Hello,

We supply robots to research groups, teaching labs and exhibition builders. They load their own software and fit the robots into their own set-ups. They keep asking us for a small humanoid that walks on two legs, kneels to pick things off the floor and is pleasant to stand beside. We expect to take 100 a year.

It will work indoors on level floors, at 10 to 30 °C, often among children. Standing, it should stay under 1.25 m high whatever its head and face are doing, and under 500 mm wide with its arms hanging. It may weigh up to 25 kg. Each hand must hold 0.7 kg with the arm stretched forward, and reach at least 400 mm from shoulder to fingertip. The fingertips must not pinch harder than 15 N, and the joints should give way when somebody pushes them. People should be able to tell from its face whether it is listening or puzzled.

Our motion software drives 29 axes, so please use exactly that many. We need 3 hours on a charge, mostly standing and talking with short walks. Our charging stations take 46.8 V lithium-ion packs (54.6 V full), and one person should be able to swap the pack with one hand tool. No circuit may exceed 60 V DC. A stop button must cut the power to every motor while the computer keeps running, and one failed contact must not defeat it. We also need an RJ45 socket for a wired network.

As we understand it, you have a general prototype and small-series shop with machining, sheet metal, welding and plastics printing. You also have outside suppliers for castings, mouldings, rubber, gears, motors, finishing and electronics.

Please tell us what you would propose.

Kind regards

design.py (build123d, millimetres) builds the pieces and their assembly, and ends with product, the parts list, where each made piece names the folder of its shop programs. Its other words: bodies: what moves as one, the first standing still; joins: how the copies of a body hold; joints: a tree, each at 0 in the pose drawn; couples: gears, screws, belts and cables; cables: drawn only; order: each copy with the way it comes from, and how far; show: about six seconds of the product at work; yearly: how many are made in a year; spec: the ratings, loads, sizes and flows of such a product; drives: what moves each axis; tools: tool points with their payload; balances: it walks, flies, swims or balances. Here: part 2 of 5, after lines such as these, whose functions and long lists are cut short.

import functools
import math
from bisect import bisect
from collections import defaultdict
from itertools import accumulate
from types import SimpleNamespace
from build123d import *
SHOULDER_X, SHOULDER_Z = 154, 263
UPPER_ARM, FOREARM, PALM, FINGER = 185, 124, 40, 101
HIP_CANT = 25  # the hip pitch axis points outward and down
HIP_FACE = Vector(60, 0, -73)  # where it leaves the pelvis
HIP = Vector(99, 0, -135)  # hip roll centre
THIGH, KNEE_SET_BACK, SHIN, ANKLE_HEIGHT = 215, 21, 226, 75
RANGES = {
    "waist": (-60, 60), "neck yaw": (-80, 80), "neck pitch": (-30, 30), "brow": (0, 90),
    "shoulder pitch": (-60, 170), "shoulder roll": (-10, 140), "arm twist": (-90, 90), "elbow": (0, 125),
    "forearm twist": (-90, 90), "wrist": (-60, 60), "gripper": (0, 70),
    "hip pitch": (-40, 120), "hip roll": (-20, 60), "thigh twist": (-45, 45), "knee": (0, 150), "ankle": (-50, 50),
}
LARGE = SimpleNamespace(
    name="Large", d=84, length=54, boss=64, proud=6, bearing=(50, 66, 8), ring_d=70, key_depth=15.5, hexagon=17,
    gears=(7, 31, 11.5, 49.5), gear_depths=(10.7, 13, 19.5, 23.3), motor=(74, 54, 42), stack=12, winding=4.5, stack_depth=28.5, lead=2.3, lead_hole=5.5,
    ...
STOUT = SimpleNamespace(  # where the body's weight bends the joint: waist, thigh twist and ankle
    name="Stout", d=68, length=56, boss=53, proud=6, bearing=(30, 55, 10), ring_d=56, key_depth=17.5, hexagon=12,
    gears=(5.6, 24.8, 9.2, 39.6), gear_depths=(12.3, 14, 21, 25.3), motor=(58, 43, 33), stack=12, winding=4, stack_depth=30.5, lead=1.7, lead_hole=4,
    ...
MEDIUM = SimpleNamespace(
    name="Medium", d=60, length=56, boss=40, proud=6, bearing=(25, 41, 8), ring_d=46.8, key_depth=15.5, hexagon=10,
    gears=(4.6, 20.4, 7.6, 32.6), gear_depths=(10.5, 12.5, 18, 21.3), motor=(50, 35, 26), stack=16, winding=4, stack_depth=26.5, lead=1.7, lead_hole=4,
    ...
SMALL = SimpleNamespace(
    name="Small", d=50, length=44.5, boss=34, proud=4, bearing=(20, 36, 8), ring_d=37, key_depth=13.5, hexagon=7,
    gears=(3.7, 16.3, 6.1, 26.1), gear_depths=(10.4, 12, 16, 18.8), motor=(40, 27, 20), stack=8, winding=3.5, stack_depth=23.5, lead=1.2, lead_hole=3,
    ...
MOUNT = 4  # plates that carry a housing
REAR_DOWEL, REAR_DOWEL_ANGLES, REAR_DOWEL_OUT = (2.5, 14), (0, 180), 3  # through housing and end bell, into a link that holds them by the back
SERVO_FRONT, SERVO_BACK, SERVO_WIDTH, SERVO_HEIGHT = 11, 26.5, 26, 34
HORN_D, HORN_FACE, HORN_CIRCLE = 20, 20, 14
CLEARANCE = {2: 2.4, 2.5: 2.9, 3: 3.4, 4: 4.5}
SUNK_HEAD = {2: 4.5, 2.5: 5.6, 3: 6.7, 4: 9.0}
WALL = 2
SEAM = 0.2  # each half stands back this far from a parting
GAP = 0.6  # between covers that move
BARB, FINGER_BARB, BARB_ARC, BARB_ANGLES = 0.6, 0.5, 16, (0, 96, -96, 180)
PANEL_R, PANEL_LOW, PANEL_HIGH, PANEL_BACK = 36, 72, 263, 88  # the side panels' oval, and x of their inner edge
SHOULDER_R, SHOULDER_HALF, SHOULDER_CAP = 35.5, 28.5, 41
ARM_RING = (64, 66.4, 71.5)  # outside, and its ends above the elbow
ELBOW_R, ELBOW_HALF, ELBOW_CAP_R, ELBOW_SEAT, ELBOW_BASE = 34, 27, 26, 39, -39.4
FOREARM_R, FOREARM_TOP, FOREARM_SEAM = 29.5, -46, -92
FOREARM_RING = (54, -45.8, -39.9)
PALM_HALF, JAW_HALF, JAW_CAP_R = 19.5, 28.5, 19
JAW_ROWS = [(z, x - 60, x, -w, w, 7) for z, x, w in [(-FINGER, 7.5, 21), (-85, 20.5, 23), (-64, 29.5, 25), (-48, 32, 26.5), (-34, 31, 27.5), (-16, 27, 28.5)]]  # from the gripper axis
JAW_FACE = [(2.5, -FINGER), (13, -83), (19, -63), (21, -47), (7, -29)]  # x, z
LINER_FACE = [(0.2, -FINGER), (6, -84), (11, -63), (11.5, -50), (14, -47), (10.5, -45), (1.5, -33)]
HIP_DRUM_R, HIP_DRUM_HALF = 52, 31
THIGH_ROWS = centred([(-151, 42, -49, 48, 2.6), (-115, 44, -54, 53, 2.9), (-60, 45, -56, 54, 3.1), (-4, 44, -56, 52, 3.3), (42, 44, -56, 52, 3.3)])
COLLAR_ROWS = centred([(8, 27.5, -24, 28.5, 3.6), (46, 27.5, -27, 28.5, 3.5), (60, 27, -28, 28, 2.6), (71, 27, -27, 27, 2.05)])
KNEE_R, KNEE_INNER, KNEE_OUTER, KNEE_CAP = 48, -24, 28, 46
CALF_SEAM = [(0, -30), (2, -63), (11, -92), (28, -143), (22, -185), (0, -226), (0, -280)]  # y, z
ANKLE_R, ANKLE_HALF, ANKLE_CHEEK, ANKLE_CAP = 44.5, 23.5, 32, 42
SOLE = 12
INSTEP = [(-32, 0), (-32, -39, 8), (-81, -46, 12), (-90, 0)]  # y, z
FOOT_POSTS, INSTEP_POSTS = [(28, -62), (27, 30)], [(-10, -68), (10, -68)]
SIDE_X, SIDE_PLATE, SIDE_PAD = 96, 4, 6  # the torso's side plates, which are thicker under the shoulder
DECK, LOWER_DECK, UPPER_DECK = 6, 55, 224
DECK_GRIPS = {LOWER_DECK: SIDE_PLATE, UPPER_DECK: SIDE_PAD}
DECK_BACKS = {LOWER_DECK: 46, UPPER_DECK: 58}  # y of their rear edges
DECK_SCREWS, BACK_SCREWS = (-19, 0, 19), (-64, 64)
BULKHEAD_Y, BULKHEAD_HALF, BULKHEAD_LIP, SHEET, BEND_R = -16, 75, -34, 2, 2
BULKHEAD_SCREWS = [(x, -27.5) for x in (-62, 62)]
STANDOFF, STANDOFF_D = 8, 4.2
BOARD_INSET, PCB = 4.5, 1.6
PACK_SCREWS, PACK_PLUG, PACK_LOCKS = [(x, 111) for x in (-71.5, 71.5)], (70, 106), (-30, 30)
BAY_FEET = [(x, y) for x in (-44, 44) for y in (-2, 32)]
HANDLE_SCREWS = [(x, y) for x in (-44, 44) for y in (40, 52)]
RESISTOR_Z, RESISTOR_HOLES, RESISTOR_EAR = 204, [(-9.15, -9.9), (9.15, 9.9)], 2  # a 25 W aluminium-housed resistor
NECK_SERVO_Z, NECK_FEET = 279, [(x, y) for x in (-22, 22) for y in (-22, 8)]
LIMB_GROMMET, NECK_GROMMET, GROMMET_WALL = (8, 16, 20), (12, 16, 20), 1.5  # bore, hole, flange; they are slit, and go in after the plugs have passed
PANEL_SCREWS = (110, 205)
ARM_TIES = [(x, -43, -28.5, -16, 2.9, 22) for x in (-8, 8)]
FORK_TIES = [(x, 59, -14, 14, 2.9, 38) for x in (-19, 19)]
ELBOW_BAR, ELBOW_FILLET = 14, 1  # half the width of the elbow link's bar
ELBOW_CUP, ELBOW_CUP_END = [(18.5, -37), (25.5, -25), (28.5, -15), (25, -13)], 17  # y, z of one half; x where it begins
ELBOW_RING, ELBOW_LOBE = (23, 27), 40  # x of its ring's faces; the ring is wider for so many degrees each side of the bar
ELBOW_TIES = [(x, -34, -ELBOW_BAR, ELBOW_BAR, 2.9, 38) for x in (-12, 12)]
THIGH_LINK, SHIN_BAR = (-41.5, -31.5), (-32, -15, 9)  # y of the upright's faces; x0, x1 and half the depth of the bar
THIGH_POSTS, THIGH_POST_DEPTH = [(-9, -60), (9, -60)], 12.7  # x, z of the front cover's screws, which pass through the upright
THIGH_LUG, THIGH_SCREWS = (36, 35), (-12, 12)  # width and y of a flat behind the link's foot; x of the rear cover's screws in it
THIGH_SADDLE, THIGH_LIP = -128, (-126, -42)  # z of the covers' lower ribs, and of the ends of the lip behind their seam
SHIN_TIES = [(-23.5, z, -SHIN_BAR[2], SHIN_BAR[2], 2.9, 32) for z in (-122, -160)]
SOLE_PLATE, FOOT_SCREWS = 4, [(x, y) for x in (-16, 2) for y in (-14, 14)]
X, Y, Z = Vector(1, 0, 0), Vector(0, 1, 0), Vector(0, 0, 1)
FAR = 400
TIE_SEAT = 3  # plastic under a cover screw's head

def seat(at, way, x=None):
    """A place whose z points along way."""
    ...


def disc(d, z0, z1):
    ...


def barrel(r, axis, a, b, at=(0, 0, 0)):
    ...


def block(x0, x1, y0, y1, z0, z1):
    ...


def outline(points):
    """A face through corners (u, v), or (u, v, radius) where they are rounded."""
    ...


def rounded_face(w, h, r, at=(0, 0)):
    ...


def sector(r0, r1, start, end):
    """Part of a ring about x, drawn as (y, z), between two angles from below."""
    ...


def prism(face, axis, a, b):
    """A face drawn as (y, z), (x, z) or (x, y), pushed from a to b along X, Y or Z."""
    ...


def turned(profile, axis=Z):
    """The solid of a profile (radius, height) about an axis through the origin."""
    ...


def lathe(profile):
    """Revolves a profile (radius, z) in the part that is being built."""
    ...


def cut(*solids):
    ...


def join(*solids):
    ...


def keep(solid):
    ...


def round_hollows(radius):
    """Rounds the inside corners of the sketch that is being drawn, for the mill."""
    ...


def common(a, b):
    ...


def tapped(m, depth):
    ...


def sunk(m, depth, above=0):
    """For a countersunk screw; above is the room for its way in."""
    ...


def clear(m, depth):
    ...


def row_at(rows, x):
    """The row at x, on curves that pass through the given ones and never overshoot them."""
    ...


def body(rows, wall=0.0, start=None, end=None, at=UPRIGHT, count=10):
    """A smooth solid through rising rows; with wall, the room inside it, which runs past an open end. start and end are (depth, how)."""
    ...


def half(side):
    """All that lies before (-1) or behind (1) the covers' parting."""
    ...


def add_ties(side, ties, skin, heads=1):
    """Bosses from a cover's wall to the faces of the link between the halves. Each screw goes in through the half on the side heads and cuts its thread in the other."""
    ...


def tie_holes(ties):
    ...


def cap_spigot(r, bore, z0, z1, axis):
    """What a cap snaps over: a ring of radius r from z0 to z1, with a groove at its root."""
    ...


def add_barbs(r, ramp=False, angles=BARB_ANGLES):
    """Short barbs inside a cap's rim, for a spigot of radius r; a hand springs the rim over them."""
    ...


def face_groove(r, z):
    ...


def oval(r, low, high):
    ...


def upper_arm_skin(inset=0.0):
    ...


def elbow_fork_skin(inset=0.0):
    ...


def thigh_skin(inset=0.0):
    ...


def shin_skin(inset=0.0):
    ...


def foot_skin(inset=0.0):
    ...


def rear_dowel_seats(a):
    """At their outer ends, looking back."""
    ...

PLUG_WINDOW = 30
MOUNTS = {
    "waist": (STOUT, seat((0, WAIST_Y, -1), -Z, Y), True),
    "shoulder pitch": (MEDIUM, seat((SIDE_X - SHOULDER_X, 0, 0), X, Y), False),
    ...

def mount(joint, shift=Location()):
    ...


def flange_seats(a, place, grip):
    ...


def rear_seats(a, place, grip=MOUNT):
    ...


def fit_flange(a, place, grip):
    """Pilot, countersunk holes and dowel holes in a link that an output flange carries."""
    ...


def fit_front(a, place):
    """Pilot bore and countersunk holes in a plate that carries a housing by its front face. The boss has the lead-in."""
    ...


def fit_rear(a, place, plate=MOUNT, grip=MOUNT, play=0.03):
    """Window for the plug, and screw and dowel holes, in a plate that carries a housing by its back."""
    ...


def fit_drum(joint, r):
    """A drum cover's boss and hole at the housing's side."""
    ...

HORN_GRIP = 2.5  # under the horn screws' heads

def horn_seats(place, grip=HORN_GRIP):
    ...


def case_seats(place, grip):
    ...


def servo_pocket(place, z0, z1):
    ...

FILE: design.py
def set_screw(d, length):
    with BuildPart() as piece:
        lathe([(0, 0), (d / 2, 0), (d / 2, 0.12 * d - length), (0.39 * d, -length), (0, -length)])
        with BuildSketch():
            RegularPolygon(d / 4, 6, major_radius=False)
        extrude(amount=-0.6 * d, mode=Mode.SUBTRACT)
    return piece.part


def clinch_nut():
    with BuildPart() as piece:
        lathe([(1.5, -0.9), (STANDOFF_D / 2, -0.9), (STANDOFF_D / 2, 0), (3.15, 0), (3.15, 1.5), (1.5, 1.5)])
    return piece.part


def grommet(size):
    bore, hole, flange = (d / 2 for d in size)
    with BuildPart() as piece:
        lathe([(bore, 2, 0.4), (flange, 2, 0.8), (flange, 0), (hole, 0), (hole, -GROMMET_WALL), (flange, -GROMMET_WALL), (flange, -GROMMET_WALL - 2, 0.8), (bore, -GROMMET_WALL - 2, 0.4)])
    return piece.part


# A connector in the harness lies along x, on z = 0. Its halves meet at x = 0, and the plug comes from +x.
CONNECTOR, SOCKET_LENGTH, PLUG_LENGTH, PLUG_NOSE = (12, 7), 13, 10, 7  # width and height
CLIP_AT, CLIP_LENGTH, CLIP_WALL, CLIP_BARB, SOCKET_WAIST = -6, 6, 1.2, 0.5, 11


def connector_body(x0, x1, inset=0.0):
    """Its upper corners are rounded, which keys it."""
    w, low, high = CONNECTOR[0] / 2 - inset, inset, CONNECTOR[1] - inset
    return prism(outline([(-w, low), (w, low), (w, high, 0.5), (-w, high, 0.5)]), X, x0, x1)


def harness_socket():
    with BuildPart() as piece:
        add(connector_body(-SOCKET_LENGTH, 0))
        cut(connector_body(-PLUG_NOSE, 0, 1.4), *[block(CLIP_AT - CLIP_LENGTH / 2 - 0.2, CLIP_AT + CLIP_LENGTH / 2 + 0.2, s * SOCKET_WAIST / 2, s * 9, -1, 9) for s in (-1, 1)])
    return piece.part


def harness_plug():
    with BuildPart() as piece:
        add(connector_body(0, PLUG_LENGTH))
        add(connector_body(0.2 - PLUG_NOSE, 0, 1.45))
        cut(*[block(0, PLUG_LENGTH - 2, s * 1.5, s * 2, CONNECTOR[1] - 1, 9) for s in (-1, 1)])  # the latch
    return piece.part


def connector_clip(depth):
    """Two arms snap over a socket's waist. They stand on a post of that depth"""
    w, top, ends = SOCKET_WAIST / 2 + 0.1, CONNECTOR[1] + 0.1, (CLIP_AT - CLIP_LENGTH / 2, CLIP_AT + CLIP_LENGTH / 2)
    side = [(w + CLIP_WALL, -depth), (w + CLIP_WALL, top + 1.7), (w + 0.3, top + 1.7), (w - 0.1 - CLIP_BARB, top + 0.4), (w - 0.1 - CLIP_BARB, top), (w, top), (w, 0)]
    return prism(outline([*side, *[(-y, z) for y, z in side[::-1]]]), X, *ends)


def pin(d, length, edge=0.3):
    with BuildPart() as piece:
        lathe([(0, 0), (d / 2 - edge, 0), (d / 2, edge), (d / 2, length - edge), (d / 2 - edge, length), (0, length)])
    return piece.part


SCREWS = {f"M{d}x{length} {word} screw": (head, d, length) for word, head, sizes in (
    ("cap", "cap", [(2, 4), (2, 5), (2.5, 16), (2.5, 20), (3, 10)]),
    ("button", "button", [(2.5, 12), (2.5, 16), (3, 6), (3, 8), (4, 12), (4, 16)]),
    ("countersunk", "sunk", [(2, 6), (2.5, 5), (2.5, 8), (2.5, 10), (3, 10), (3, 12), (3, 16), (4, 10), (4, 12), (4, 16)])) for d, length in sizes}
SCREWS |= {f"Tapping screw {d}x{length}": ("tapping", d, length) for d, lengths in ((2.2, (6.5, 9.5)), (2.9, (9.5, 13, 16, 22, 32, 38))) for length in lengths}


# ================================================================ caps
SHOULDER_SPIGOT, KNEE_SPIGOT, ANKLE_SPIGOT, SHIN_DISC = 33.3, 45.4, 39.5, 30


def shoulder_cap():
    h, r = SHOULDER_CAP - SHOULDER_HALF, SHOULDER_SPIGOT
    lathe([(0, h), *face_groove(27.5, h), (SHOULDER_R, h, 4.5), (SHOULDER_R, 0.2), (r + 0.25, 0.2), (r + 0.25, 5.1), (31, 5.1), (31, h - WALL, 1.5), (0, h - WALL)])


def make_rear_shoulder_cap():
    with BuildPart() as piece:
        shoulder_cap()
        add_barbs(SHOULDER_SPIGOT)
    return piece.part


def make_front_shoulder_cap():
    with BuildPart() as piece:
        shoulder_cap()
        add_barbs(SHOULDER_SPIGOT, True, BARB_ANGLES[:3])
        cut(block(-40, -20, -YOKE_ARM - 3.5, YOKE_ARM + 3.5, 0, YOKE_RIB + 1.3))
    return piece.part


def plug_cap(r, h, hole, wall, groove, gap, ramp):
    """A cap whose six fingers, that gap apart, snap through a hole of radius hole in a wall."""
    with BuildPart() as piece:
        lathe([(0, h), *face_groove(groove, h), (r - 1, h, 2), (r, 0), (hole + 1, 0), (hole + 1, h - 1.8), (hole - 0.2, h - 1.8), (hole - 0.2, 0.15 - wall if ramp else -wall - 0.4), (hole + FINGER_BARB, -wall - 0.4),
               (hole + FINGER_BARB, -wall - 0.9), (hole - 0.5, -wall - 2), (hole - 1.2, -wall - 2), (hole - 1.2, h - 1.8), (0, h - 1.8)])
        cut(*[Rot(0, 0, a) * block(hole - 4, hole + 0.9, -gap / 2, gap / 2, -6, h - 1.8) for a in range(0, 360, 60)])
    return piece.part


def make_elbow_cap():
    return plug_cap(ELBOW_CAP_R, 6, 22, 1.5, 21.5, CHANNEL, ramp=False)


def make_gripper_cap():
    return plug_cap(JAW_CAP_R, 5, 15, 1.5, 14, 6, ramp=True)


def make_outer_knee_cap():
    h, r = KNEE_CAP - KNEE_OUTER, KNEE_SPIGOT
    with BuildPart() as piece:
        lathe([(0, h), *face_groove(34.5, h), (39.5, h, 2), (KNEE_R - 0.6, 6, 8), (KNEE_R - 0.2, 0.2), (r + 0.25, 0.2), (r + 0.25, 4.6), (43.2, 4.6), (43.2, 8.7), (38.3, h - WALL), (0, h - WALL)])
        add_barbs(r)
    return piece.part


def make_inner_knee_cap():
    """It turns with the shin, and snaps over the shin link's disc. The ankle's cable rolls in the ring between its two walls."""
    h, r, seat_depth = 20, SHIN_DISC, SHIN_PLATE + 0.7
    with BuildPart() as piece:
        lathe([(0, h), *face_groove(34.5, h), (39, h, 3), (KNEE_R - 1.2, 9, 14), (KNEE_R, 0), (KNEE_R - WALL, 0), (KNEE_R - 3.2, 8.3), (37.8, h - WALL), (r + 1.6, h - WALL),
               (r + 1.6, 0.2), (r + 0.25, 0.2), (r + 0.25, seat_depth), (r - 1, seat_depth), (r - 1, h - WALL), (0, h - WALL)])
        add_barbs(r, True, BARB_ANGLES[:3])
        cut(block(-60, -15, -21.5, 21.5, 0, seat_depth + 0.3))
    return piece.part


def make_ankle_cap():
    h, r = ANKLE_CAP - ANKLE_CHEEK, ANKLE_SPIGOT
    with BuildPart() as piece:
        lathe([(0, h), *face_groove(30, h), (35.5, h, 2), (ANKLE_R - 1, 3, 4), (ANKLE_R - 0.3, 0.2), (r + 2.5, 0.2), (r + 2.5, 2.6), (r + 1.5, 2.6), (r + 1.5, 0.2),
               (r + 0.25, 0.2), (r + 0.25, 4.1), (37.5, 4.1), (34.5, h - WALL), (0, h - WALL)])
        add_barbs(r)
    return piece.part


# ================================================================ arm links
YOKE_ARM, YOKE_RIB, RING, GROOVE_END = 20, 5.5, 30.5, 105


def make_shoulder_yoke():
    """From the pitch flange round to the roll flange; the front cap snaps over its disc."""
    with BuildPart() as piece:
        with BuildSketch(Plane.XZ.offset(29.5)):
            Circle(SHOULDER_SPIGOT)
            Rectangle(42, 2 * YOKE_ARM, align=(Align.MAX, Align.CENTER))
            round_hollows(3.2)
        extrude(amount=4)
        with BuildSketch(Plane.XZ.offset(29.5)):  # the groove for the cap's barbs runs out toward the arm
            Circle(50)
            Circle(SHOULDER_SPIGOT - 0.8, mode=Mode.SUBTRACT)
            ends = [Vector(SHOULDER_SPIGOT - 0.8, along).rotate(Axis.Z, GROOVE_END) for along in (0, 45)]
            Polygon((0, 0), *ends, *[(p.X, -p.Y) for p in ends[::-1]], align=None, mode=Mode.SUBTRACT)
        extrude(amount=1.4, mode=Mode.SUBTRACT)
        add(prism(outline([(-42, -YOKE_ARM), (-11, -YOKE_ARM, 5), (-11, YOKE_ARM, 5), (-42, YOKE_ARM)]), Y, -29.5 - YOKE_RIB, -29.5))
        with BuildSketch(Plane.YZ.offset(-42)):
            Circle(23)
            Rectangle(29.5 + YOKE_RIB, 2 * YOKE_ARM, align=(Align.MAX, Align.CENTER))
            round_hollows(9)
        extrude(amount=5.5)
        add(barrel(23, X, -53, -42))
        cut(barrel(16, X, -48, -36))
        fit_flange(*mount("shoulder pitch"), 5)
        fit_flange(*mount("shoulder roll"), 4)
    return piece.part


ARM_TWIST_AT = Pos(0, 0, -UPPER_ARM)
ARM_CUP_R, ARM_CUP_BORE, ARM_CUP_DEPTH = 33, MEDIUM.d + 1, 8.5  # round the roll housing


def make_upper_arm_link():
    """The arm hangs on its upright. A cup leads the upright's load past the ring's two lower screws."""
    with BuildPart() as piece:
        with BuildSketch(Plane.XZ.offset(24.5)):
            Circle(ARM_CUP_R)
            Polygon((-20, 0), (-20, -38), (-15, -46), (-15, -60), (15, -60), (15, -46), (20, -38), (20, 0), align=None)
            round_hollows(5.5)
        extrude(amount=MOUNT)
        with BuildSketch(Plane.XZ.offset(24.5)):
            Circle(ARM_CUP_R)
            Rectangle(30, 56, align=(Align.CENTER, Align.MAX))
            round_hollows(8.5)
            Circle(ARM_CUP_BORE / 2, mode=Mode.SUBTRACT)
        extrude(amount=-ARM_CUP_DEPTH)
        with BuildSketch(Plane.XY.offset(-60)):
            Circle(RING + 0.5)
            with Locations((0, -28.5)):
                Rectangle(70, 10, align=(Align.CENTER, Align.MAX), mode=Mode.SUBTRACT)
                Rectangle(30, 10, align=(Align.CENTER, Align.MIN))
        extrude(amount=MOUNT)
        fit_front(*mount("shoulder roll"))
        fit_rear(*mount("arm twist", ARM_TWIST_AT))
        cut(*tie_holes(ARM_TIES))
    return piece.part


def make_elbow_yoke():
    with BuildPart() as piece:
        with BuildSketch(Plane.XZ):
            add(outline([(-24, 54), (20, 54, 4.5), (20, 47, 4.5), (28, 37, 9), (28, 0), (32, 0), (32, 34), (26, 64), (-24, 64)]))
        extrude(amount=14, both=True)
        add(barrel(14, X, 28, 32))
        fit_flange(*mount("arm twist"), 10)
        fit_flange(*mount("elbow"), 4)
        cut(*tie_holes(FORK_TIES))
    return piece.part


def elbow_throat(grow=0.0):
    """The link's bar, seen from the front. The drum's side and the fork's arm bound its corner."""
    face = ELBOW_RING[1]
    return outline([(-18 - grow, -37 - grow), (face - 2.6 + grow / 2, -37 - grow), (face + grow, -34 - grow / 2), (face + grow, -20), (-18 - grow, -20)])


def make_elbow_link():
    """Forearm and hand hang on its bar, which cradles the housing. A cup leads the bar's load past the ring's two lower screws."""
    (back, face), cradle, head = ELBOW_RING, MEDIUM.d / 2 + 1, SUNK_HEAD[SMALL.flange_screw] / 2
    with BuildPart() as piece:
        with BuildSketch(Plane.YZ.offset(back)):
            add(sector(25, ELBOW_R + 0.5, -ELBOW_LOBE, ELBOW_LOBE))
        extrude(amount=face - back)
        keep(prism(elbow_throat(), Y, -40, 40))
        join(prism(elbow_throat(), Y, -ELBOW_BAR, ELBOW_BAR), prism(outline([*ELBOW_CUP, *[(-y, z) for y, z in ELBOW_CUP[::-1]]]), X, ELBOW_CUP_END, back + 0.8))
        cut(turned([(0, -30), (cradle, -30), (cradle, back, ELBOW_FILLET), (0, back)], X))
        add(barrel(RING, X, back, face))
        fit_front(*mount("elbow"))
        fit_flange(*mount("forearm twist"), 6)
        cut(*[p * turned([(0, 0), (head, 0), (head + 1.5, 1.5), (0, 1.5)]) for p in flange_seats(*mount("forearm twist"), 6)])  # the countersink's way
        cut(*tie_holes(ELBOW_TIES))
    return piece.part


RING_GRIP = 0.06  # the seam rings are pressed on their housings, and lie captive between the covers


def arm_ring_profile():
    (outside, low, high), r, face = ARM_RING, (MEDIUM.d - RING_GRIP) / 2, MOUNTS["arm twist"][1].position.Z
    return [(r, high), (outside / 2, high), (outside / 2, low), (r - 2, low), (r - 2, face), (r, face)]


def forearm_ring_profile():
    (outside, low, high), r = FOREARM_RING, (SMALL.d - RING_GRIP) / 2
    return [(r, low), (outside / 2, low), (outside / 2, high), (r, high)]


def make_arm_seam_ring():
    with BuildPart() as piece:
        lathe(arm_ring_profile())
    return piece.part


def make_forearm_seam_ring():
    with BuildPart() as piece:
        lathe(forearm_ring_profile())
    return piece.part


# ================================================================ arm covers
ARM_PORTS, FORK_PORT, PORT = [(-21, -46), (21, -46)], (0, 46), (14, 10)  # x, z of the cables' holes in the back, which pass a harness plug
SHOULDER_CONNECTOR, ELBOW_CONNECTOR = (seat((x, y, z - CONNECTOR[1] / 2), Z, Y) for (x, z), y in ((ARM_PORTS[0], 19), (FORK_PORT, 21.5)))
# In the fork's arm the trunk lies flat in a channel, behind a wall that keeps it off the turning end bell
FORK_WALL, FORK_WINDOW = (33.6, 34.6), 26  # x of the wall's faces; its hole for the driver's lead
CHANNEL, CHANNEL_DEPTH, CHANNEL_EXIT = 13, 2.3, 120  # width and depth; degrees from the top at which it comes out under the cap
FOREARM_SLOT, YOKE_SLOT = -60, -99  # z of the floors of two open slots in the forearm's back, as wide as the channel


def port(x, z, y0, y1, size=PORT):
    return prism(rounded_face(*size, 2, (x, z)), Y, y0, y1)


def upper_arm_cover(side):
    with BuildPart() as piece:
        add(upper_arm_skin())
        cut(prism(outline([(-50, -37), (-10, -37), (25, -10), (36.5, -5), (50, -5), (50, 10), (-50, 10)]), Y, -50, 50))
        cut(*[barrel(SHOULDER_R + GAP, Y, s * SHOULDER_HALF, s * 50) for s in (-1, 1)])
        add(barrel(SHOULDER_R, Y, -SHOULDER_HALF, SHOULDER_HALF))
        if side > 0:
            add(cap_spigot(SHOULDER_SPIGOT, 31, SHOULDER_HALF, SHOULDER_HALF + 5, Y))
        cut(upper_arm_skin(WALL).cut(block(-50, 50, -50, 50, -36, 10)))
        cut(barrel(SHOULDER_R - WALL, Y, -50, SHOULDER_HALF - 2), barrel(31, Y, 0, 50), block(-24, 24, -29, 0, -40, -15))
        keep(half(side))
        add_ties(side, ARM_TIES, upper_arm_skin(WALL / 2))
        if side > 0:
            bracket = SHOULDER_CONNECTOR * block(CLIP_AT - CLIP_LENGTH / 2, CLIP_AT + CLIP_LENGTH / 2, 0, 20, -2, 0)
            join(common(bracket, upper_arm_skin(WALL / 2)), SHOULDER_CONNECTOR * connector_clip(2))
            cut(*[port(x, z, 20, 50) for x, z in ARM_PORTS], block(-6, 6, 20, 35, -32.4, -29), block(-3, 3, 20, 35, -33.4, -29), block(-6, 6, 8, 24, -38, -29))
    return piece.part

def elbow_scoop(grow=0.0):
    """Room for the forearm when the elbow is fully bent."""
    return Rot(-RANGES["elbow"][1], 0, 0) * prism(rounded_face(2 * (ELBOW_HALF + GAP + grow) + 0.4, 60 + 2 * grow, 14 + grow), Z, -90, -10)


def elbow_fork_cover(side):
    notch, (near, far), top = ELBOW_HALF + GAP, FORK_WALL, RING
    channel = prism(outline([(far, 20), (far + CHANNEL_DEPTH, 20), (far + CHANNEL_DEPTH, top), (far, top + 9), (near - 1, top + 9), (far, top)]), Y, -CHANNEL / 2, CHANNEL / 2)
    way_out = Rot(-CHANNEL_EXIT, 0, 0) * block(far, 50, -CHANNEL / 2, CHANNEL / 2, 20, 50)
    with BuildPart() as piece:
        add(elbow_fork_skin())
        cut(elbow_fork_skin(WALL).cut(elbow_scoop(WALL).cut(block(-50, 50, -90, 50, -50, 33), block(-50, 50, -4, 50, 0, 90), *[block(s * 19.5, s * 50, -14.5, 50, 0, 90) for s in (-1, 1)])))
        bridge = (-50, -15.5) if side < 0 else (22, 50)  # solid, where it carries the two arms
        join(common(block(-50, 50, *bridge, 10, 63), elbow_fork_skin(WALL / 2)))
        cut(elbow_scoop())
        cut(prism(outline([(-notch, -50), (notch, -50), (notch, 33, 6), (-notch, 33, 6)]), Y, -50, 50))
        cut(barrel(ELBOW_R + GAP, X, -notch + 0.1, notch - 0.1))
        for s in (-1, 1):  # seats for the caps
            join(barrel(ELBOW_CAP_R - 0.4, X, s * (ELBOW_SEAT - 1.5), s * (ELBOW_SEAT + 0.5)))
            cut(barrel(ELBOW_CAP_R + 0.2, X, s * ELBOW_SEAT, s * 50))
            cut(barrel(23.5, X, s * 30, s * (ELBOW_SEAT - 1.5)))
        cut(barrel(22, X, -50, 50), barrel(RING + 0.1, X, -near, near))
        join(*[common(block(s * near, s * far, -50, 50, -50, top), elbow_fork_skin(WALL / 2)) for s in (-1, 1)])
        cut(barrel(FORK_WINDOW / 2, X, -50, 50), *[s for way in (channel, way_out) for s in (way, way.mirror(Plane.YZ))])  # left and right arm share it
        keep(half(side))
        add_ties(side, FORK_TIES, elbow_fork_skin(WALL / 2))
        if side > 0:
            join(ELBOW_CONNECTOR * block(CLIP_AT, 2, -CONNECTOR[0] / 2, CONNECTOR[0] / 2, -4.5, -1.5), ELBOW_CONNECTOR * connector_clip(4.5))
            cut(port(*FORK_PORT, 21, 50))
    return piece.part


def elbow_drum(inset=0.0):
    r, base = ELBOW_R - inset, ELBOW_BASE + inset
    with BuildSketch() as shape:
        Circle(r)
        Polygon((-24.5 + inset, base), (24.5 - inset, base), (0.96 * r, -0.28 * r), (-0.96 * r, -0.28 * r), align=None)
    drum = prism(shape.face(), X, inset - ELBOW_HALF, ELBOW_HALF - inset)
    corners = Solid.make_loft([Pos(0, 0, z) * rounded_face(2 * (ELBOW_HALF - inset) + 0.2, w - 2 * inset, 12 - inset).outer_wire() for z, w in ((ELBOW_BASE - 1, 48), (0, 96), (ELBOW_R + 1, 96))], ruled=True)
    return common(drum, corners).solid()


def elbow_drum_cover(side):
    with BuildPart() as piece:
        add(elbow_drum())
        cut(elbow_drum(1.8))
        cut(barrel(ELBOW_R - 2, X, -40, 40), disc(SMALL.boss + 1, -45, -30))
        link = prism(elbow_throat(0.3), Y, -ELBOW_BAR - 0.3, ELBOW_BAR + 0.3), prism(sector(25, ELBOW_R + 0.8, -ELBOW_LOBE - 1, ELBOW_LOBE + 1), X, ELBOW_RING[0] - 0.3, 30)
        cut(*link, *[solid.mirror(Plane.YZ) for solid in link])
        keep(half(side))
        add_ties(side, ELBOW_TIES, elbow_drum(0.9))
    return piece.part


def back_slot(floor):
    """It is open upward, so the trunk is laid in."""
    return prism(outline([(-CHANNEL / 2, 0), (-CHANNEL / 2, floor, 3), (CHANNEL / 2, floor, 3), (CHANNEL / 2, 0)]), Y, 0, 40)


def make_forearm_cover():
    r, bore = FOREARM_R, SMALL.d / 2 + 0.3
    with BuildPart() as piece:
        lathe([(bore, FOREARM_TOP), (r - 2.5, FOREARM_TOP), (r, FOREARM_TOP - 9, 14), (r, FOREARM_SEAM), (r - WALL, FOREARM_SEAM), (r - WALL, FOREARM_TOP - 10), (bore, FOREARM_TOP - 3)])
        cut(*[p * disc(2.6, -4, 2) for p in forearm_screws()], *[p * disc(4.6, 0, 3) for p in forearm_screws()])
        cut(back_slot(FOREARM_SLOT))
    return piece.part


def forearm_screws():
    return [Rot(0, 0, a) * seat((0, FOREARM_R - 0.6, FOREARM_SEAM + 3.7), Y) for a in (-27, 27)]


WRIST = seat((0, 0, 0), Y, Z)  # the two servos, in the hand
GRIPPER = seat((0, 0, -PALM), Y, X)
TONGUE, HORN_PLUG, HORN_PLUG_SEAT = 16, 20, 25.5


def wrist_skin():
    r, top, back = FOREARM_R, FOREARM_SEAM - 0.4, -40 - SMALL.length
    return turned([(0, back), (r - WALL - 0.7, back), (r - WALL - 0.2, back - 0.5), (r - WALL - 0.2, top), (r, top), (r, top - 8, 30), (r - 2, -FOREARM - TONGUE), (0, -FOREARM - TONGUE)])


def wrist_horns():
    return [turn * Pos(0, 0, -FOREARM) * WRIST for turn in (Location(), Rot(0, 0, 180))]


def make_wrist_yoke():
    """Each tongue is screwed to a horn of the wrist servo."""
    (a, place), top = mount("forearm twist"), FOREARM_SEAM - 0.4
    with BuildPart() as piece:
        add(wrist_skin())
        with BuildSketch(Plane.XZ):
            add(outline([(-35, -80), (-35, top - 2), (-TONGUE, top - 17, 10), (-TONGUE, -FOREARM), (TONGUE, -FOREARM), (TONGUE, top - 17, 10), (35, top - 2), (35, -80)]))
            with Locations((0, -FOREARM)):
                Circle(TONGUE)
        extrude(amount=40, both=True, mode=Mode.INTERSECT)
        cut(block(-40, 40, -HORN_FACE, HORN_FACE, -160, 22 - FOREARM))
        cut(disc(PLUG_WINDOW + 6, YOKE_SLOT, -80), back_slot(YOKE_SLOT + 0.5))
        fit_rear(a, place, play=0.35)  # printed holes stray; the screws' grip bears this small drive
        cut(*[p * disc(5.4, 0, 25) for p in rear_seats(a, place)])
        for horn in wrist_horns():
            cut(*[p * clear(2, 3) for p in horn_seats(horn)], *[p * disc(4.3, 0, 10) for p in horn_seats(horn)])
            cut(horn * disc(HORN_PLUG + 0.2, HORN_PLUG_SEAT, 40))
        cut(*[p * disc(1.7, -7.2, 1) for p in forearm_screws()])
    return piece.part


def make_wrist_plug():
    with BuildPart() as piece:
        add(wrist_horns()[0] * disc(HORN_PLUG, HORN_PLUG_SEAT, 40))
        keep(wrist_skin())
    return piece.part


TENON = (-24, -12, 12, -68)  # x0, x1, half width, z of its end
JAW_SCREW = seat((-18, 17, -62), Y)
HAND_PORT = (15, -15.5)  # x, z of a slot in the back, which passes the servo's flat plug


def wrist_block():
    """Holds the wrist and gripper servos."""
    with BuildPart() as piece:
        with BuildSketch(Plane.XZ) as side:
            add(outline([(-19, 20.5, 18), (19, 20.5, 18), (19, -PALM - 16, 13), (-29.5, -PALM - 16), (-29.5, -24, 4), (-19, -14, 10)]))
        extrude(amount=PALM_HALF, both=True)
        chamfer(piece.edges().filter_by(Axis.Y, reverse=True), 1)
        with BuildSketch(Plane.XZ):  # a seam runs round it, and one across each face
            add(side.sketch_local)
            offset(amount=-0.4, mode=Mode.SUBTRACT)
        extrude(amount=0.3, both=True, mode=Mode.SUBTRACT)
        cut(*[block(s * 18.6, s * 22, -30, 30, -8.3, -7.7) for s in (-1, 1)])
        add(block(*TENON[:2], -TENON[2], TENON[2], TENON[3], -PALM - 15))
        for servo in (WRIST, GRIPPER):
            cut(servo_pocket(servo, -30, SERVO_HEIGHT / 2))
            cut(servo * disc(HORN_D + 1, 0, 30), *[p * sunk(2.5, 3) for p in case_seats(servo, PALM_HALF - SERVO_HEIGHT / 2)])
        cut(block(-SERVO_WIDTH / 2, SERVO_FRONT, -30, SERVO_HEIGHT / 2, -PALM, 0))  # the two pockets are one
        cut(JAW_SCREW * disc(2.3, -17, 0))
        cut(port(*HAND_PORT, 4, 30, (4.6, 12.5)), block(10, 16.5, 8.5, 13.5, -35, -20))  # cable ways
    return piece.part


def finger():
    """What both jaws share: a crowned back with a split line, and the seat of the liner."""
    with BuildPart() as piece:
        add(body(JAW_ROWS, count=12))
        cut(prism(outline([(-80, -110), (JAW_FACE[0][0], -110), *JAW_FACE, (5, -20), (5, 0), (-80, 0)]), Y, -40, 40))
        cut(block(0, 40, -0.9, 0.9, -93, -52), block(0, 40, -18, 18, -53, -50.5))
        cut(*[Pos(x, 0, z) * Rot(0, lean, 0) * block(-0.6, 5, -40, 40, -0.5, 0.5) for x, z, lean in ((25.5, -75, 25), (32, -43, 0))])
    return piece.part


def make_moving_jaw():
    with BuildPart() as piece:
        add(finger())
        cut(prism(outline([(0, 0), (0, -21.5), (14.5, -17), (40, -21.5), (40, 0)]), Y, -HORN_FACE, HORN_FACE))
        cut(barrel(21.5, Y, -HORN_FACE, HORN_FACE))
        for s in (-1, 1):
            with BuildSketch(Plane.XZ.offset(s * HORN_FACE)):
                Circle(JAW_CAP_R + 0.5)
                Polygon((17.5, 8.5), (-6, -18), (6, -26), (24, -26), (27, -17), align=None)
            extrude(amount=s * (JAW_HALF - HORN_FACE + 0.2))
        for s in (-1, 1):
            horn, face = seat((0, 0, 0), Y * s, X), JAW_HALF + 0.2
            cut(horn * turned([(0, face), (15, face), (15, face - 1.5), (16, face - 1.5), (16, face - 4), (10, face - 4), (10, HORN_FACE + HORN_GRIP), (0, HORN_FACE + HORN_GRIP)]))
            cut(*[p * clear(2, 3) for p in horn_seats(horn)])
    return piece.part


def fixed_jaw():
    with BuildPart() as piece:
        add(Pos(0, 0, -PALM) * Rot(0, 0, 180) * finger())
        cut(block(-40, 10, -40, 40, -PALM - 16, 0), barrel(21, Y, -40, 40, (0, 0, -PALM)))
        cut(block(TENON[0] - 0.2, TENON[1] + 0.2, -TENON[2] - 0.2, TENON[2], TENON[3] - 0.3, -PALM))
        cut(JAW_SCREW * clear(3, 6), JAW_SCREW * disc(6.4, 0, 20))
    return piece.part


LINER_WIDTH = 38


def make_jaw_liner():
    with BuildPart() as piece:
        with BuildSketch(Plane.XZ):
            add(outline([*JAW_FACE, *[(x, z, 1.5 if k in (0, 1, 3) else 20) if k in (0, 1, 3, 4, 5) else (x, z) for k, (x, z) in enumerate(LINER_FACE[::-1])]]))
        extrude(amount=LINER_WIDTH / 2, both=True)
    return piece.part


# ================================================================ leg links
CANTED = Pos(HIP_FACE - HIP) * Rot(0, HIP_CANT, 0)  # the hip bracket's own frame, x along the pitch axis
LARGE_RING, STOUT_RING, HIP_ROOT = 43, 35.5, 26
HIP_WEB = CANTED.inverse().position  # the roll axis, in that frame
HIP_BASE, HIP_GRIP = 14, 7  # the bracket's leg on the pitch flange
CHEEK_Y, CHEEK, CHEEK_SCREWS = 27.5, 2, [(18, z) for z in (-21, -14, 14, 21)]


def hip_web(start=HIP_BASE):
    return outline([(start, -HIP_ROOT), (HIP_WEB.X - 38, HIP_WEB.Z), (HIP_WEB.X + 8, HIP_WEB.Z + 41), (HIP_BASE + HIP_GRIP, HIP_ROOT), (start, HIP_ROOT)])


def cheek_seats():
    return [seat((x, CHEEK_Y + CHEEK, z), Y) for x, z in CHEEK_SCREWS]


def hip_bracket():
    """With the cheek it makes a fork, which holds the roll housing at both ends."""
    own = CANTED.inverse()
    with BuildPart() as piece:
        with BuildSketch(Plane.XZ.offset(26.5)):
            with Locations((HIP_WEB.X, HIP_WEB.Z)):
                Circle(LARGE_RING)
            add(hip_web())
            round_hollows(8.5)
        extrude(amount=MOUNT)
        with BuildSketch(Plane.XZ.offset(26.5)):  # thicker beside the housing, where it meets the other leg
            add(hip_web())
            with Locations((HIP_WEB.X, HIP_WEB.Z)):
                Circle(LARGE_RING, mode=Mode.SUBTRACT)
        extrude(amount=-4.5)
        add(block(HIP_BASE, HIP_BASE + HIP_GRIP, -30.5, CHEEK_Y, -HIP_ROOT, HIP_ROOT))
        fit_flange(*mount("hip pitch", own), HIP_GRIP)
        fit_front(*mount("hip roll", own))
        cut(*[p * Pos(0, 0, -CHEEK) * tapped(3, 6.5) for p in cheek_seats()])
    return piece.part


CHEEK_AT = seat((0, CHEEK_Y + CHEEK, 0), -Y, X)  # in the bracket's frame


def make_hip_cheek():
    """Turned over, it fits the other hip."""
    a, place = mount("hip roll", CHEEK_AT.inverse() * CANTED.inverse())
    with BuildPart() as piece:
        with BuildSketch():
            with Locations((HIP_WEB.X, HIP_WEB.Z)):
                Circle(LARGE_RING)
            add(hip_web(HIP_BASE + 1))  # it slides on past the skirt
            round_hollows(5.5)
            with Locations(*CHEEK_SCREWS):
                Circle(CLEARANCE[3] / 2, mode=Mode.SUBTRACT)
        extrude(amount=CHEEK)
        fit_rear(a, place, CHEEK, CHEEK)
        cut(place * rear_dowel_seats(a)[1] * clear(REAR_DOWEL[0], REAR_DOWEL_OUT))  # the upper dowel locates it, and the lower has room
    return piece.part


THIGH_TWIST_AT, THIGH_PLATE, THIGH_HALF, THIGH_FILLET = Pos(0, 0, -THIGH), 8, 23, 8
THIGH_FLOOR = MOUNTS["thigh twist"][1].position.Z + STOUT.length - THIGH


def thigh_foot():
    with BuildSketch() as shape:
        Circle(STOUT.d / 2 + 0.5)
        Rectangle(2 * THIGH_HALF, -THIGH_LINK[0], align=(Align.CENTER, Align.MAX))
        Rectangle(*THIGH_LUG, align=(Align.CENTER, Align.MIN))
        round_hollows(9)
    return shape.face()


def thigh_post_seats():
    return [seat((x, THIGH_LINK[1], z), Y) for x, z in THIGH_POSTS]


def thigh_screw_seats():
    return [seat((x, THIGH_LUG[1] + TIE_SEAT, THIGH_FLOOR + THIGH_PLATE / 2), Y) for x in THIGH_SCREWS]


def make_thigh_link():
    """The leg's whole pitch moment bends its upright and its foot."""
    (front, back), floor, top = THIGH_LINK, THIGH_FLOOR, THIGH_FLOOR + THIGH_PLATE
    with BuildPart() as piece:
        with BuildSketch(Plane.XZ.offset(-back)):
            Circle(28)
            Rectangle(2 * THIGH_HALF, -floor, align=(Align.CENTER, Align.MAX))
            round_hollows(9)
        extrude(amount=back - front)
        with BuildSketch(Plane.XY.offset(floor)):
            add(thigh_foot())
        extrude(amount=THIGH_PLATE)
        with BuildSketch(Plane.YZ):
            with Locations((back, top)):
                Rectangle(THIGH_FILLET, THIGH_FILLET, align=Align.MIN)
            with Locations((back + THIGH_FILLET, top + THIGH_FILLET)):
                Circle(THIGH_FILLET, mode=Mode.SUBTRACT)
        extrude(amount=THIGH_HALF, both=True)
        fit_flange(*mount("hip roll"), back - front)
        fit_rear(*mount("thigh twist", THIGH_TWIST_AT), THIGH_PLATE, THIGH_PLATE)
        cut(*[p * clear(3, back - front) for p in thigh_post_seats()], *[p * Pos(0, 0, -TIE_SEAT) * tapped(3, 8) for p in thigh_screw_seats()])
    return piece.part


KNEE_AT = Pos(0, KNEE_SET_BACK, 0)
KNEE_NECK, KNEE_FACE, KNEE_PLATE = 17.5, -13.3, 10  # half the neck's width; x of its inner face; the top plate
KNEE_RING, KNEE_CUP, KNEE_NOTCH = 45.3, (135, 280), 300  # the cup and the cable's notch, in degrees from below
COLLAR_SCREW = seat((-17.5, KNEE_NECK + 4.5, 54), Y)


def knee_link():
    """A cup round the housing leads the neck's load into the ring."""
    neck = outline([(-KNEE_NECK, 18), (KNEE_NECK, 18), (KNEE_NECK, 72), (-KNEE_NECK, 72)])
    with BuildPart() as piece:
        with BuildSketch(Plane.YZ.offset(-24)):
            with Locations((KNEE_SET_BACK, 0)):
                Circle(KNEE_RING)
            add(neck)
            round_hollows(5.5)
            with Locations(Pos(KNEE_SET_BACK, 0) * Rot(0, 0, KNEE_NOTCH) * Pos(0, -KNEE_RING)):
                RectangleRounded(22, 7.4, 3.2, mode=Mode.SUBTRACT)
        extrude(amount=MOUNT)
        with BuildSketch(Plane.YZ.offset(-20)):
            add(neck)
            with Locations((KNEE_SET_BACK, 0)):
                add(sector(40, KNEE_RING, *KNEE_CUP))
                Circle(LARGE.d / 2 + 0.2, mode=Mode.SUBTRACT)
            round_hollows(5.5)
        extrude(amount=KNEE_FACE + 20)
        add(block(KNEE_FACE, KNEE_NECK, -KNEE_NECK, KNEE_NECK, 72 - KNEE_PLATE, 72))
        cut(prism(outline([(-24, 46), (-21, 60), (-17.8, 72), (-30, 72), (-30, 46)]), Y, -30, 30))  # it tapers inside the collar
        fit_flange(*mount("thigh twist"), KNEE_PLATE)
        fit_front(*mount("knee", KNEE_AT))
        cut(COLLAR_SCREW * Pos(0, 0, -4.5) * tapped(3, 7))
    return piece.part


ANKLE_AT = Pos(0, 0, -SHIN)
SHIN_PLATE, SHIN_NECK = 7, 15  # the disc on the knee flange; half the width where the bar passes the knee drum


def make_shin_link():
    """A bar between a disc on the knee flange and a ring for the ankle's housing. It is thin only beside the two drums."""
    x0, x1, half_depth = SHIN_BAR
    edge = [(19, -20), (SHIN_NECK, -46.5), (half_depth, -54.5), (half_depth, -168), (19, -186), (19, -204)]
    with BuildPart() as piece:
        with BuildSketch(Plane.YZ.offset(x0)):
            Circle(SHIN_DISC)
            Polygon(*edge[::-1], *[(-y, z) for y, z in edge], align=None)
            with Locations((0, -SHIN)):
                Circle(STOUT_RING)
            round_hollows(9)
            with Locations((0, -SHIN)):  # a cup leads the bar's load into the ring
                add(sector(30, 40.5, 120, 240))
            round_hollows(3.2)
        extrude(amount=x1 - x0)
        cut(barrel(KNEE_R + 1, X, x0 + SHIN_PLATE, 0), ANKLE_AT * barrel(ANKLE_R + 2, X, -40, -23), ANKLE_AT * barrel(STOUT_RING + 0.5, X, -19, 0))
        with BuildSketch(Plane.YZ.offset(x0 + SHIN_PLATE)):
            Circle(40)
            Circle(SHIN_DISC - 0.8, mode=Mode.SUBTRACT)
            Rectangle(38, 50, align=(Align.CENTER, Align.MAX), mode=Mode.SUBTRACT)
        extrude(amount=-1.8, mode=Mode.SUBTRACT)
        fit_flange(*mount("knee"), SHIN_PLATE)
        fit_front(*mount("ankle", ANKLE_AT))
        cut(*tie_holes(SHIN_TIES))
    return piece.part


FOOT_FLOOR = SOLE - ANKLE_HEIGHT + SOLE_PLATE  # top of the sole plate
FOOT_UPRIGHT, FOOT_HALF, FOOT_BASE, FOOT_FILLET = (-33, -30.5, -24), 25, 10, 4  # x of the bracket's outer face, of its neck's, and of its inner face
ANKLE_BORE, CHEEK_GAP = 37.5, 1.2  # of the foot cover's ring, and beside the ankle drum


def make_foot_bracket():
    """The body's weight bends its upright, which is as thick as the cover's ring allows, and thicker inside the ring."""
    (outer, neck, inner), top = FOOT_UPRIGHT, FOOT_FLOOR + FOOT_BASE
    with BuildPart() as piece:
        with BuildSketch(Plane.YZ.offset(outer)) as upright:
            Circle(20)
            Polygon((-20, 0), (-FOOT_HALF, -20), (-FOOT_HALF, FOOT_FLOOR), (FOOT_HALF, FOOT_FLOOR), (FOOT_HALF, -20), (20, 0), align=None)
        extrude(amount=inner - outer)
        with BuildSketch(Plane.YZ.offset(outer)):
            add(upright.sketch_local)
            Circle(ANKLE_BORE - 0.8, mode=Mode.SUBTRACT)
        extrude(amount=neck - outer, mode=Mode.SUBTRACT)
        with BuildSketch(Plane.XZ):
            add(outline([(neck, FOOT_FLOOR), (9, FOOT_FLOOR), (9, top), (inner, top, FOOT_FILLET), (inner, top + 2 * FOOT_FILLET), (neck, top + 2 * FOOT_FILLET)]))
        extrude(amount=FOOT_HALF, both=True)
        fit_flange(*mount("ankle"), inner - outer)
        cut(*[Pos(x, y, FOOT_FLOOR) * disc(4, 0, FOOT_BASE) for x, y in FOOT_SCREWS])
    return piece.part


def foot_print(inset):
    return outline([(-39 + inset, -104 + inset, 33 - inset), (39 - inset, -104 + inset, 33 - inset), (37 - inset, 52 - inset, 29 - inset), (-37 + inset, 52 - inset, 29 - inset)])


def post_seats(posts):
    return [seat((x, y, FOOT_FLOOR - SOLE_PLATE), -Z) for x, y in posts]


def foot_posts():
    return [*FOOT_POSTS, *[(-x, y) for x, y in FOOT_POSTS], *INSTEP_POSTS]


def make_sole_plate():
    """Turned over, it fits the other foot."""
    with BuildPart() as piece:
        with BuildSketch():
            add(foot_print(4.5))
            with Locations(*FOOT_SCREWS):
                Circle(CLEARANCE[4] / 2, mode=Mode.SUBTRACT)
            with Locations(*foot_posts()):
                Circle(CLEARANCE[3] / 2, mode=Mode.SUBTRACT)
        extrude(amount=SOLE_PLATE)
    return piece.part


def make_sole():
    """A deep groove parts heel and forefoot; the hollows take the screws' heads and let it give, and a driver reaches the covers' screws through it."""
    with BuildPart() as piece:
        with BuildSketch(Plane.XY.offset(SOLE)):
            add(foot_print(0))
        extrude(amount=-SOLE)
        fillet(piece.edges().group_by(Axis.Z)[0], 4)
        cut(prism(outline([(-8, 0), (8, 0), (3, SOLE - 2, 1.5), (-3, SOLE - 2, 1.5)]), X, -50, 50))
        hollows = [*foot_posts(), *{(s * x, y) for x, y in FOOT_SCREWS for s in (-1, 1)}]
        with BuildSketch(Plane.XY.offset(SOLE)):
            with Locations(*hollows):
                Circle(4.3)
        extrude(amount=-3, mode=Mode.SUBTRACT)
        with BuildSketch(Plane.XY.offset(SOLE)):
            with Locations(*[(0, y) for y in (-88, -52, -39, -27, 32)]):
                SlotOverall(38, 8)
        extrude(amount=-6.5, mode=Mode.SUBTRACT)
        cut(*[Pos(x, y, 0) * disc(6.4, 0, SOLE) for x, y in foot_posts()])
    return piece.part


# ================================================================ leg covers
def hip_drum_outline(inset):
    top = [(CANTED * Pos(n, 0, off - inset)).position for n, off in ((10, 37), (22 - inset / 2, 34))]
    r = HIP_DRUM_R - inset
    with BuildSketch() as shape:
        Circle(r)
        Polygon((r * math.cos(math.radians(36)), r * math.sin(math.radians(36))), (top[1].X, top[1].Z), (top[0].X, top[0].Z), (-45, 10), (0, 0), align=None)
    return shape.face()


def hip_drum():
    with BuildPart() as piece:
        add(prism(hip_drum_outline(0), Y, -HIP_DRUM_HALF, HIP_DRUM_HALF))
        fillet([e for e in piece.edges().filter_by(Axis.Y, reverse=True) if e.center().X > -12 or e.geom_type == GeomType.CIRCLE], 1.9)
        cut(prism(hip_drum_outline(WALL), Y, WALL - HIP_DRUM_HALF, HIP_DRUM_HALF - WALL))
        cut(barrel(LARGE_RING + 0.5, Y, -40, 40), CANTED * block(-60, 15.2, -40, 40, -120, 80))
        cut(CANTED * prism(outline([(10, 28.5), (21.5, 28.5), (22, HIP_ROOT + 0.5), (70, 2), (30, -45), (10, -45)]), Y, -40, 40))
        fit_drum("hip roll", HIP_DRUM_R)
    return piece.part


THIGH_PORT, THIGH_PORT_SIZE = (0, 12), (13, 20)  # the trunk comes in at a slant
THIGH_CONNECTORS = {name: seat((0, 47, z), -Y, Z) for name, z in (("hip", -24), ("knee", -98))}


def thigh_lip(out, end):
    """A strip along the inside of the seam, so far out from the wall's inner face, which reaches back to y = end."""
    low, high = THIGH_LIP
    edge = [(row_at(THIGH_ROWS, z)[2] - WALL, z) for k in range(7) for z in [low + (high - low) * k / 6]]
    return prism(outline([*[(x + out, z) for x, z in edge], *[(x - 1.7, z) for x, z in edge[::-1]]]), Y, -4, end)


def thigh_cover(side):
    """Each half is screwed to the link, and stands by two ribs on the link's foot and on the twist housing. Ribs and screws"""
    gap, middle, inside = HIP_DRUM_HALF + GAP, THIGH_FLOOR + THIGH_PLATE / 2, thigh_skin(WALL / 2)
    ribs = [block(-60, 60, side * 5, side * 70, z - 1, z + 1).cut(room) for z, room in (
        (middle, prism(offset(thigh_foot(), 0.1).face(), Z, -FAR, 0)), (THIGH_SADDLE, disc(STOUT.d + 0.2, -FAR, 0)))]
    with BuildPart() as piece:
        add(thigh_skin())
        cut(thigh_skin(WALL))
        cut(prism(outline([(-gap, 60), (-gap, -40, 10), (gap, -40, 10), (gap, 60)]), X, -60, 60))
        cut(barrel(HIP_DRUM_R + GAP, Y, 0.1 - gap, gap - 0.1), disc(60, -160, -140))
        keep(half(side))
        if side < 0:
            posts = [p * Pos(0, 0, THIGH_LINK[0] - THIGH_LINK[1]) for p in thigh_post_seats()]
            join(*[s for solid in (*ribs, *[p * disc(9, -20, 0) for p in posts]) for s in common(solid, inside).solids()])
            join(*[s for lip in (thigh_lip(0.8, -SEAM), thigh_lip(-0.25, 3)) for s in (lip, lip.mirror(Plane.YZ))])
            cut(*[p * disc(2.3, -THIGH_POST_DEPTH, 1) for p in posts])
        else:
            ribs = [rib.cut(block(-way, way, 0, 70, -FAR, 0)) for rib, way in zip(ribs, (THIGH_SCREWS[1], 22))]  # the cable's way
            ribs += [block(x - 1, x + 1, gap + 1.5, 70, middle, 24) for x in (-22, 22)]  # they stiffen the tongue behind the hip drum
            bosses = [*[p * disc(10, -TIE_SEAT, 20) for p in thigh_screw_seats()], *[p * connector_clip(12) for p in THIGH_CONNECTORS.values()]]
            join(*[s for solid in (*ribs, *bosses) for s in common(solid, inside).solids()])
            cut(*[p * clear(3, TIE_SEAT) for p in thigh_screw_seats()], *[p * disc(6.6, 0, 20) for p in thigh_screw_seats()], port(*THIGH_PORT, 35, 70, THIGH_PORT_SIZE))
    return piece.part


def collar():
    with BuildPart() as piece:
        add(body(COLLAR_ROWS, count=8))
        cut(body(COLLAR_ROWS, 1.6, count=8))
        join(common(COLLAR_SCREW * disc(10, -4.4, 20), body(COLLAR_ROWS, 0.8, count=8)))
        cut(COLLAR_SCREW * sunk(3, 5, 20))
        cut(KNEE_AT * barrel(KNEE_R + 0.4, X, -40, 40), block(-24.3, 0, -KNEE_NECK - 0.3, KNEE_NECK + 0.3, 0, 49), block(-21, 0, 0, KNEE_NECK + 2, 0, 50.2))
    return piece.part


KNEE_SLOT = 150  # where the knee's lead reaches the end bell's slot, in degrees from below


def knee_drum():
    with BuildPart() as piece:
        add(turned([(KNEE_R - 2.4, KNEE_INNER), (KNEE_R - 0.4, KNEE_INNER), (KNEE_R, KNEE_INNER + 0.4), (KNEE_R, KNEE_OUTER - 0.4), (KNEE_R - 0.4, KNEE_OUTER),
                    (42.4, KNEE_OUTER), (42.4, KNEE_OUTER - 2), (KNEE_R - 2.4, KNEE_OUTER - 4)], X))
        add(cap_spigot(KNEE_SPIGOT, 42.4, KNEE_OUTER, KNEE_OUTER + 4.5, X))
        join(prism(sector(42.3, KNEE_R - 1, 0, 80), X, -19, 26))  # a land that bears on the housing when it kneels
        cut(block(-30, 16, -KNEE_NECK - 1 - KNEE_SET_BACK, KNEE_NECK + 5 - KNEE_SET_BACK, 15, 60))
        cut(Rot(KNEE_SLOT, 0, 0) * block(20, 35, -3, 3, -45.5, -41))
        fit_drum("knee", KNEE_R)
    return piece.part


GUARD = (KNEE_R + 0.8, 54)


def shin_guard():
    """The black end of the shin, which rides round the knee drum."""
    with BuildPart() as piece:
        add(shin_skin())
        keep(barrel(GUARD[1], X, -50, 50))
        cut(barrel(GUARD[0], X, -50, 50), block(SHIN_BAR[0] - 0.1, SHIN_BAR[1] + 0.1, -SHIN_NECK - 0.3, 30, -70, 0))
        cut(block(-30.3, -22, -19.5, 0, -70, 0))  # the cable lies beside the bar
    return piece.part


def shin_cover(side):
    seam = [(y + side * SEAM / 2, z) for y, z in CALF_SEAM]
    with BuildPart() as piece:
        add(shin_skin())
        cut(shin_skin(WALL))
        keep(prism(outline([seam[0], *[(*p, 40) for p in seam[1:4]], *seam[4:], (side * 90, seam[-1][1]), (side * 90, seam[0][1])]), X, -50, 50))
        cut(barrel(GUARD[1] + SEAM, X, -50, 50), ANKLE_AT * barrel(ANKLE_R + 0.8, X, -50, 50))
        cut(*[block(SHIN_BAR[0] - 0.15, -30, 0, y, z - 3, z + 3) for y, z in ((10.4, -54), (-17.5, -181))])  # room for the bar's corners
        add_ties(side, SHIN_TIES, shin_skin(WALL / 2), heads=-1)
        if side > 0:  # the calf pad's upper seam
            cut(block(-40, 40, 29, 70, -152.4, -151.6).cut(shin_skin(0.6)))
    return piece.part


def make_ankle_drum():
    bore = STOUT.d / 2 + 0.3
    with BuildPart() as piece:
        add(turned([(ANKLE_R - WALL, -ANKLE_HALF), (ANKLE_R, -ANKLE_HALF), (ANKLE_R, ANKLE_HALF), (bore, ANKLE_HALF), (bore, ANKLE_HALF - WALL), (ANKLE_R - WALL, ANKLE_HALF - WALL)], X))
        cut(block(-30, SHIN_BAR[1] + 0.3, -22, 22, 20, 60))
        cut(block(-20, -6, -4.5, 4.5, 35, 60), block(18, 30, -6, 6, 30, 38))  # open notches for the cable
        fit_drum("ankle", ANKLE_R)
    return piece.part

def instep_window(grow=0.0):
    return prism(outline([(p[0] + (grow if p[0] > -50 else -grow), p[1] - grow, *p[2:]) for p in INSTEP]), X, -50, 50)


def add_posts(posts):
    join(*[s for x, y in posts for s in common(Pos(x, y, FOOT_FLOOR) * disc(8.5, 0, 60), foot_skin(WALL / 2)).solids()])
    cut(*[Pos(x, y, FOOT_FLOOR) * disc(2.3, -1, 9.8) for x, y in posts])


def foot_cover():
    """The half at +x, with its cheek beside the ankle drum."""
    inner, bore, slot = ANKLE_HALF + CHEEK_GAP, ANKLE_BORE, 0.3 - FOOT_UPRIGHT[1]
    with BuildPart() as piece:
        add(foot_skin())
        cut(foot_skin(WALL))
        stiffener = outline([(inner, 34), (inner, -32), (32, -38), (32, -58), (28, -62), (28, -80), (45, -80), (45, 34)])
        join(common(prism(stiffener, Z, FOOT_FLOOR, -25), foot_skin(WALL / 2)))
        add_posts(FOOT_POSTS)
        keep(block(SEAM / 2, 60, -150, 100, FOOT_FLOOR - SOLE_PLATE + 0.2, 0))
        cut(instep_window(0.2))
        cut(barrel(ANKLE_R + 0.8, X, -1, inner + 0.1), barrel(ANKLE_R + 0.2, X, ANKLE_CHEEK - 0.1, 60))
        add(turned([(bore, inner), (ANKLE_R, inner), (ANKLE_R, ANKLE_CHEEK), (bore, ANKLE_CHEEK)], X))
        add(cap_spigot(ANKLE_SPIGOT, bore, ANKLE_CHEEK, ANKLE_CHEEK + 4, X))
        add(block(29.6, ANKLE_CHEEK - 0.2, -30, 30, -48, -34).cut(barrel(40, X, 0, 60)))
        cut(barrel(bore, X, 0, 60), block(0, slot, -FOOT_HALF - 0.4, FOOT_HALF + 0.4, FOOT_FLOOR - 1, 0), prism(foot_print(4.2), Z, -70, FOOT_FLOOR))
    return piece.part


def make_instep():
    with BuildPart() as piece:
        add(foot_skin())
        cut(foot_skin(WALL))
        keep(instep_window())
        cut(barrel(ANKLE_R + 0.8, X, -50, 50))
        add_posts(INSTEP_POSTS)
    return piece.part


# ================================================================ torso frame
SHOULDER_AT = Pos(SHOULDER_X, 0, SHOULDER_Z)
DECK_TOP = UPPER_DECK + DECK


def deck_seats(z):
    return [seat((SIDE_X + DECK_GRIPS[z], y, z + DECK / 2), X) for y in DECK_SCREWS]


def panel_seats():
    return [seat((SIDE_X + SIDE_PLATE / 2, s * (PANEL_R - 0.4), z), Y * s) for z in PANEL_SCREWS for s in (-1, 1)]


def back_seats(z, across=BACK_SCREWS):
    return [seat((x, DECK_BACKS[z] + 4, z + DECK / 2), Y) for x in across]


RESISTOR_AT = seat((SIDE_X, 0, RESISTOR_Z), -X, Y)


def brake_resistor():
    """The side plate is its heat sink."""
    with BuildPart() as piece:
        with BuildSketch(Plane.YZ):
            add(outline([(-7, 0), (7, 0), (7, 14.6, 5), (-7, 14.6, 5)]))
        extrude(amount=13.65, both=True)
        add(barrel(1, X, -22, 22, (0, 0, 7.5)))
        with BuildSketch():
            with Locations(*RESISTOR_HOLES):
                RectangleRounded(9, 8, 1)
                Circle(1.6, mode=Mode.SUBTRACT)
        extrude(amount=RESISTOR_EAR)
    return piece.part


def make_side_plate():
    with BuildPart() as piece:
        with BuildSketch(Plane.YZ.offset(SIDE_X)):
            add(oval(PANEL_R - 3, PANEL_LOW, PANEL_HIGH))
        extrude(amount=SIDE_PLATE)
        add(prism(rounded_face(54, 108, 6, (0, 184)), X, SIDE_X, SIDE_X + SIDE_PAD))
        cut(prism(oval(14, 112, 172), X, SIDE_X, SIDE_X + SIDE_PAD))  # air from the grille
        fit_front(*mount("shoulder pitch", SHOULDER_AT))
        cut(*[RESISTOR_AT * Pos(x, y) * disc(3, -SIDE_PAD, 0) for x, y in RESISTOR_HOLES])
        cut(*[p * sunk(3, grip) for z, grip in DECK_GRIPS.items() for p in deck_seats(z)], *[p * Pos(0, 0, -2.6) * tapped(2, 5) for p in panel_seats()])
    return piece.part


def add_deck(z, screws):
    side = [(72, BULKHEAD_LIP - 1, 4), (84, -25, 4), (SIDE_X, -25), (SIDE_X, 25), (84, 25, 4), (72, DECK_BACKS[z], 4)]
    join(prism(outline([*side, *[(-p[0], *p[1:]) for p in side[::-1]]]), Z, z, z + DECK))
    cut(*[prism(rounded_face(24, 36, 6, (x, 4)), Z, z, z + DECK) for x in (-66, 66)])  # cable ways
    cut(*[Pos(x, y, z) * disc(3, 0, DECK) for x, y in [*BULKHEAD_SCREWS, *screws]])
    cut(*[turn * p * Pos(0, 0, -DECK_GRIPS[z]) * tapped(3, 7) for p in deck_seats(z) for turn in (Location(), Rot(0, 0, 180))])
    cut(*[p * Pos(0, 0, -4) * tapped(3, 7) for p in back_seats(z)])


def make_lower_deck():
    with BuildPart() as piece:
        add_deck(LOWER_DECK, BAY_FEET)
        fit_rear(*mount("waist"), DECK)
        cut(*[p * Pos(0, 0, -4) * tapped(3, 7) for p in back_seats(LOWER_DECK, PACK_LOCKS)])
    return piece.part


def make_upper_deck():
    with BuildPart() as piece:
        add_deck(UPPER_DECK, NECK_FEET)
        cut(*[Pos(x, y, UPPER_DECK) * disc(4, 0, DECK) for x, y in HANDLE_SCREWS])
        cut(prism(rounded_face(66, 30, 8, (0, 33)), Z, UPPER_DECK, DECK_TOP))
    return piece.part


def board_holes(size):
    return [(i * (size[0] / 2 - BOARD_INSET), j * (size[1] / 2 - BOARD_INSET)) for i in (-1, 1) for j in (-1, 1)]


def board_place(at):
    """Parts look to the back."""
    return seat((at[0], BULKHEAD_Y - SHEET + STANDOFF, at[1]), Y, -X)


def board_seats(size, at, z):
    return [board_place(at) * Pos(x, y, z) for x, y in board_holes(size)]


def bulkhead_seats(points, z=0):
    return [seat((x, BULKHEAD_Y, z + v), Y) for x, v in points]


BULKHEAD_SLOT = (90, 10, 208)  # width, height, z
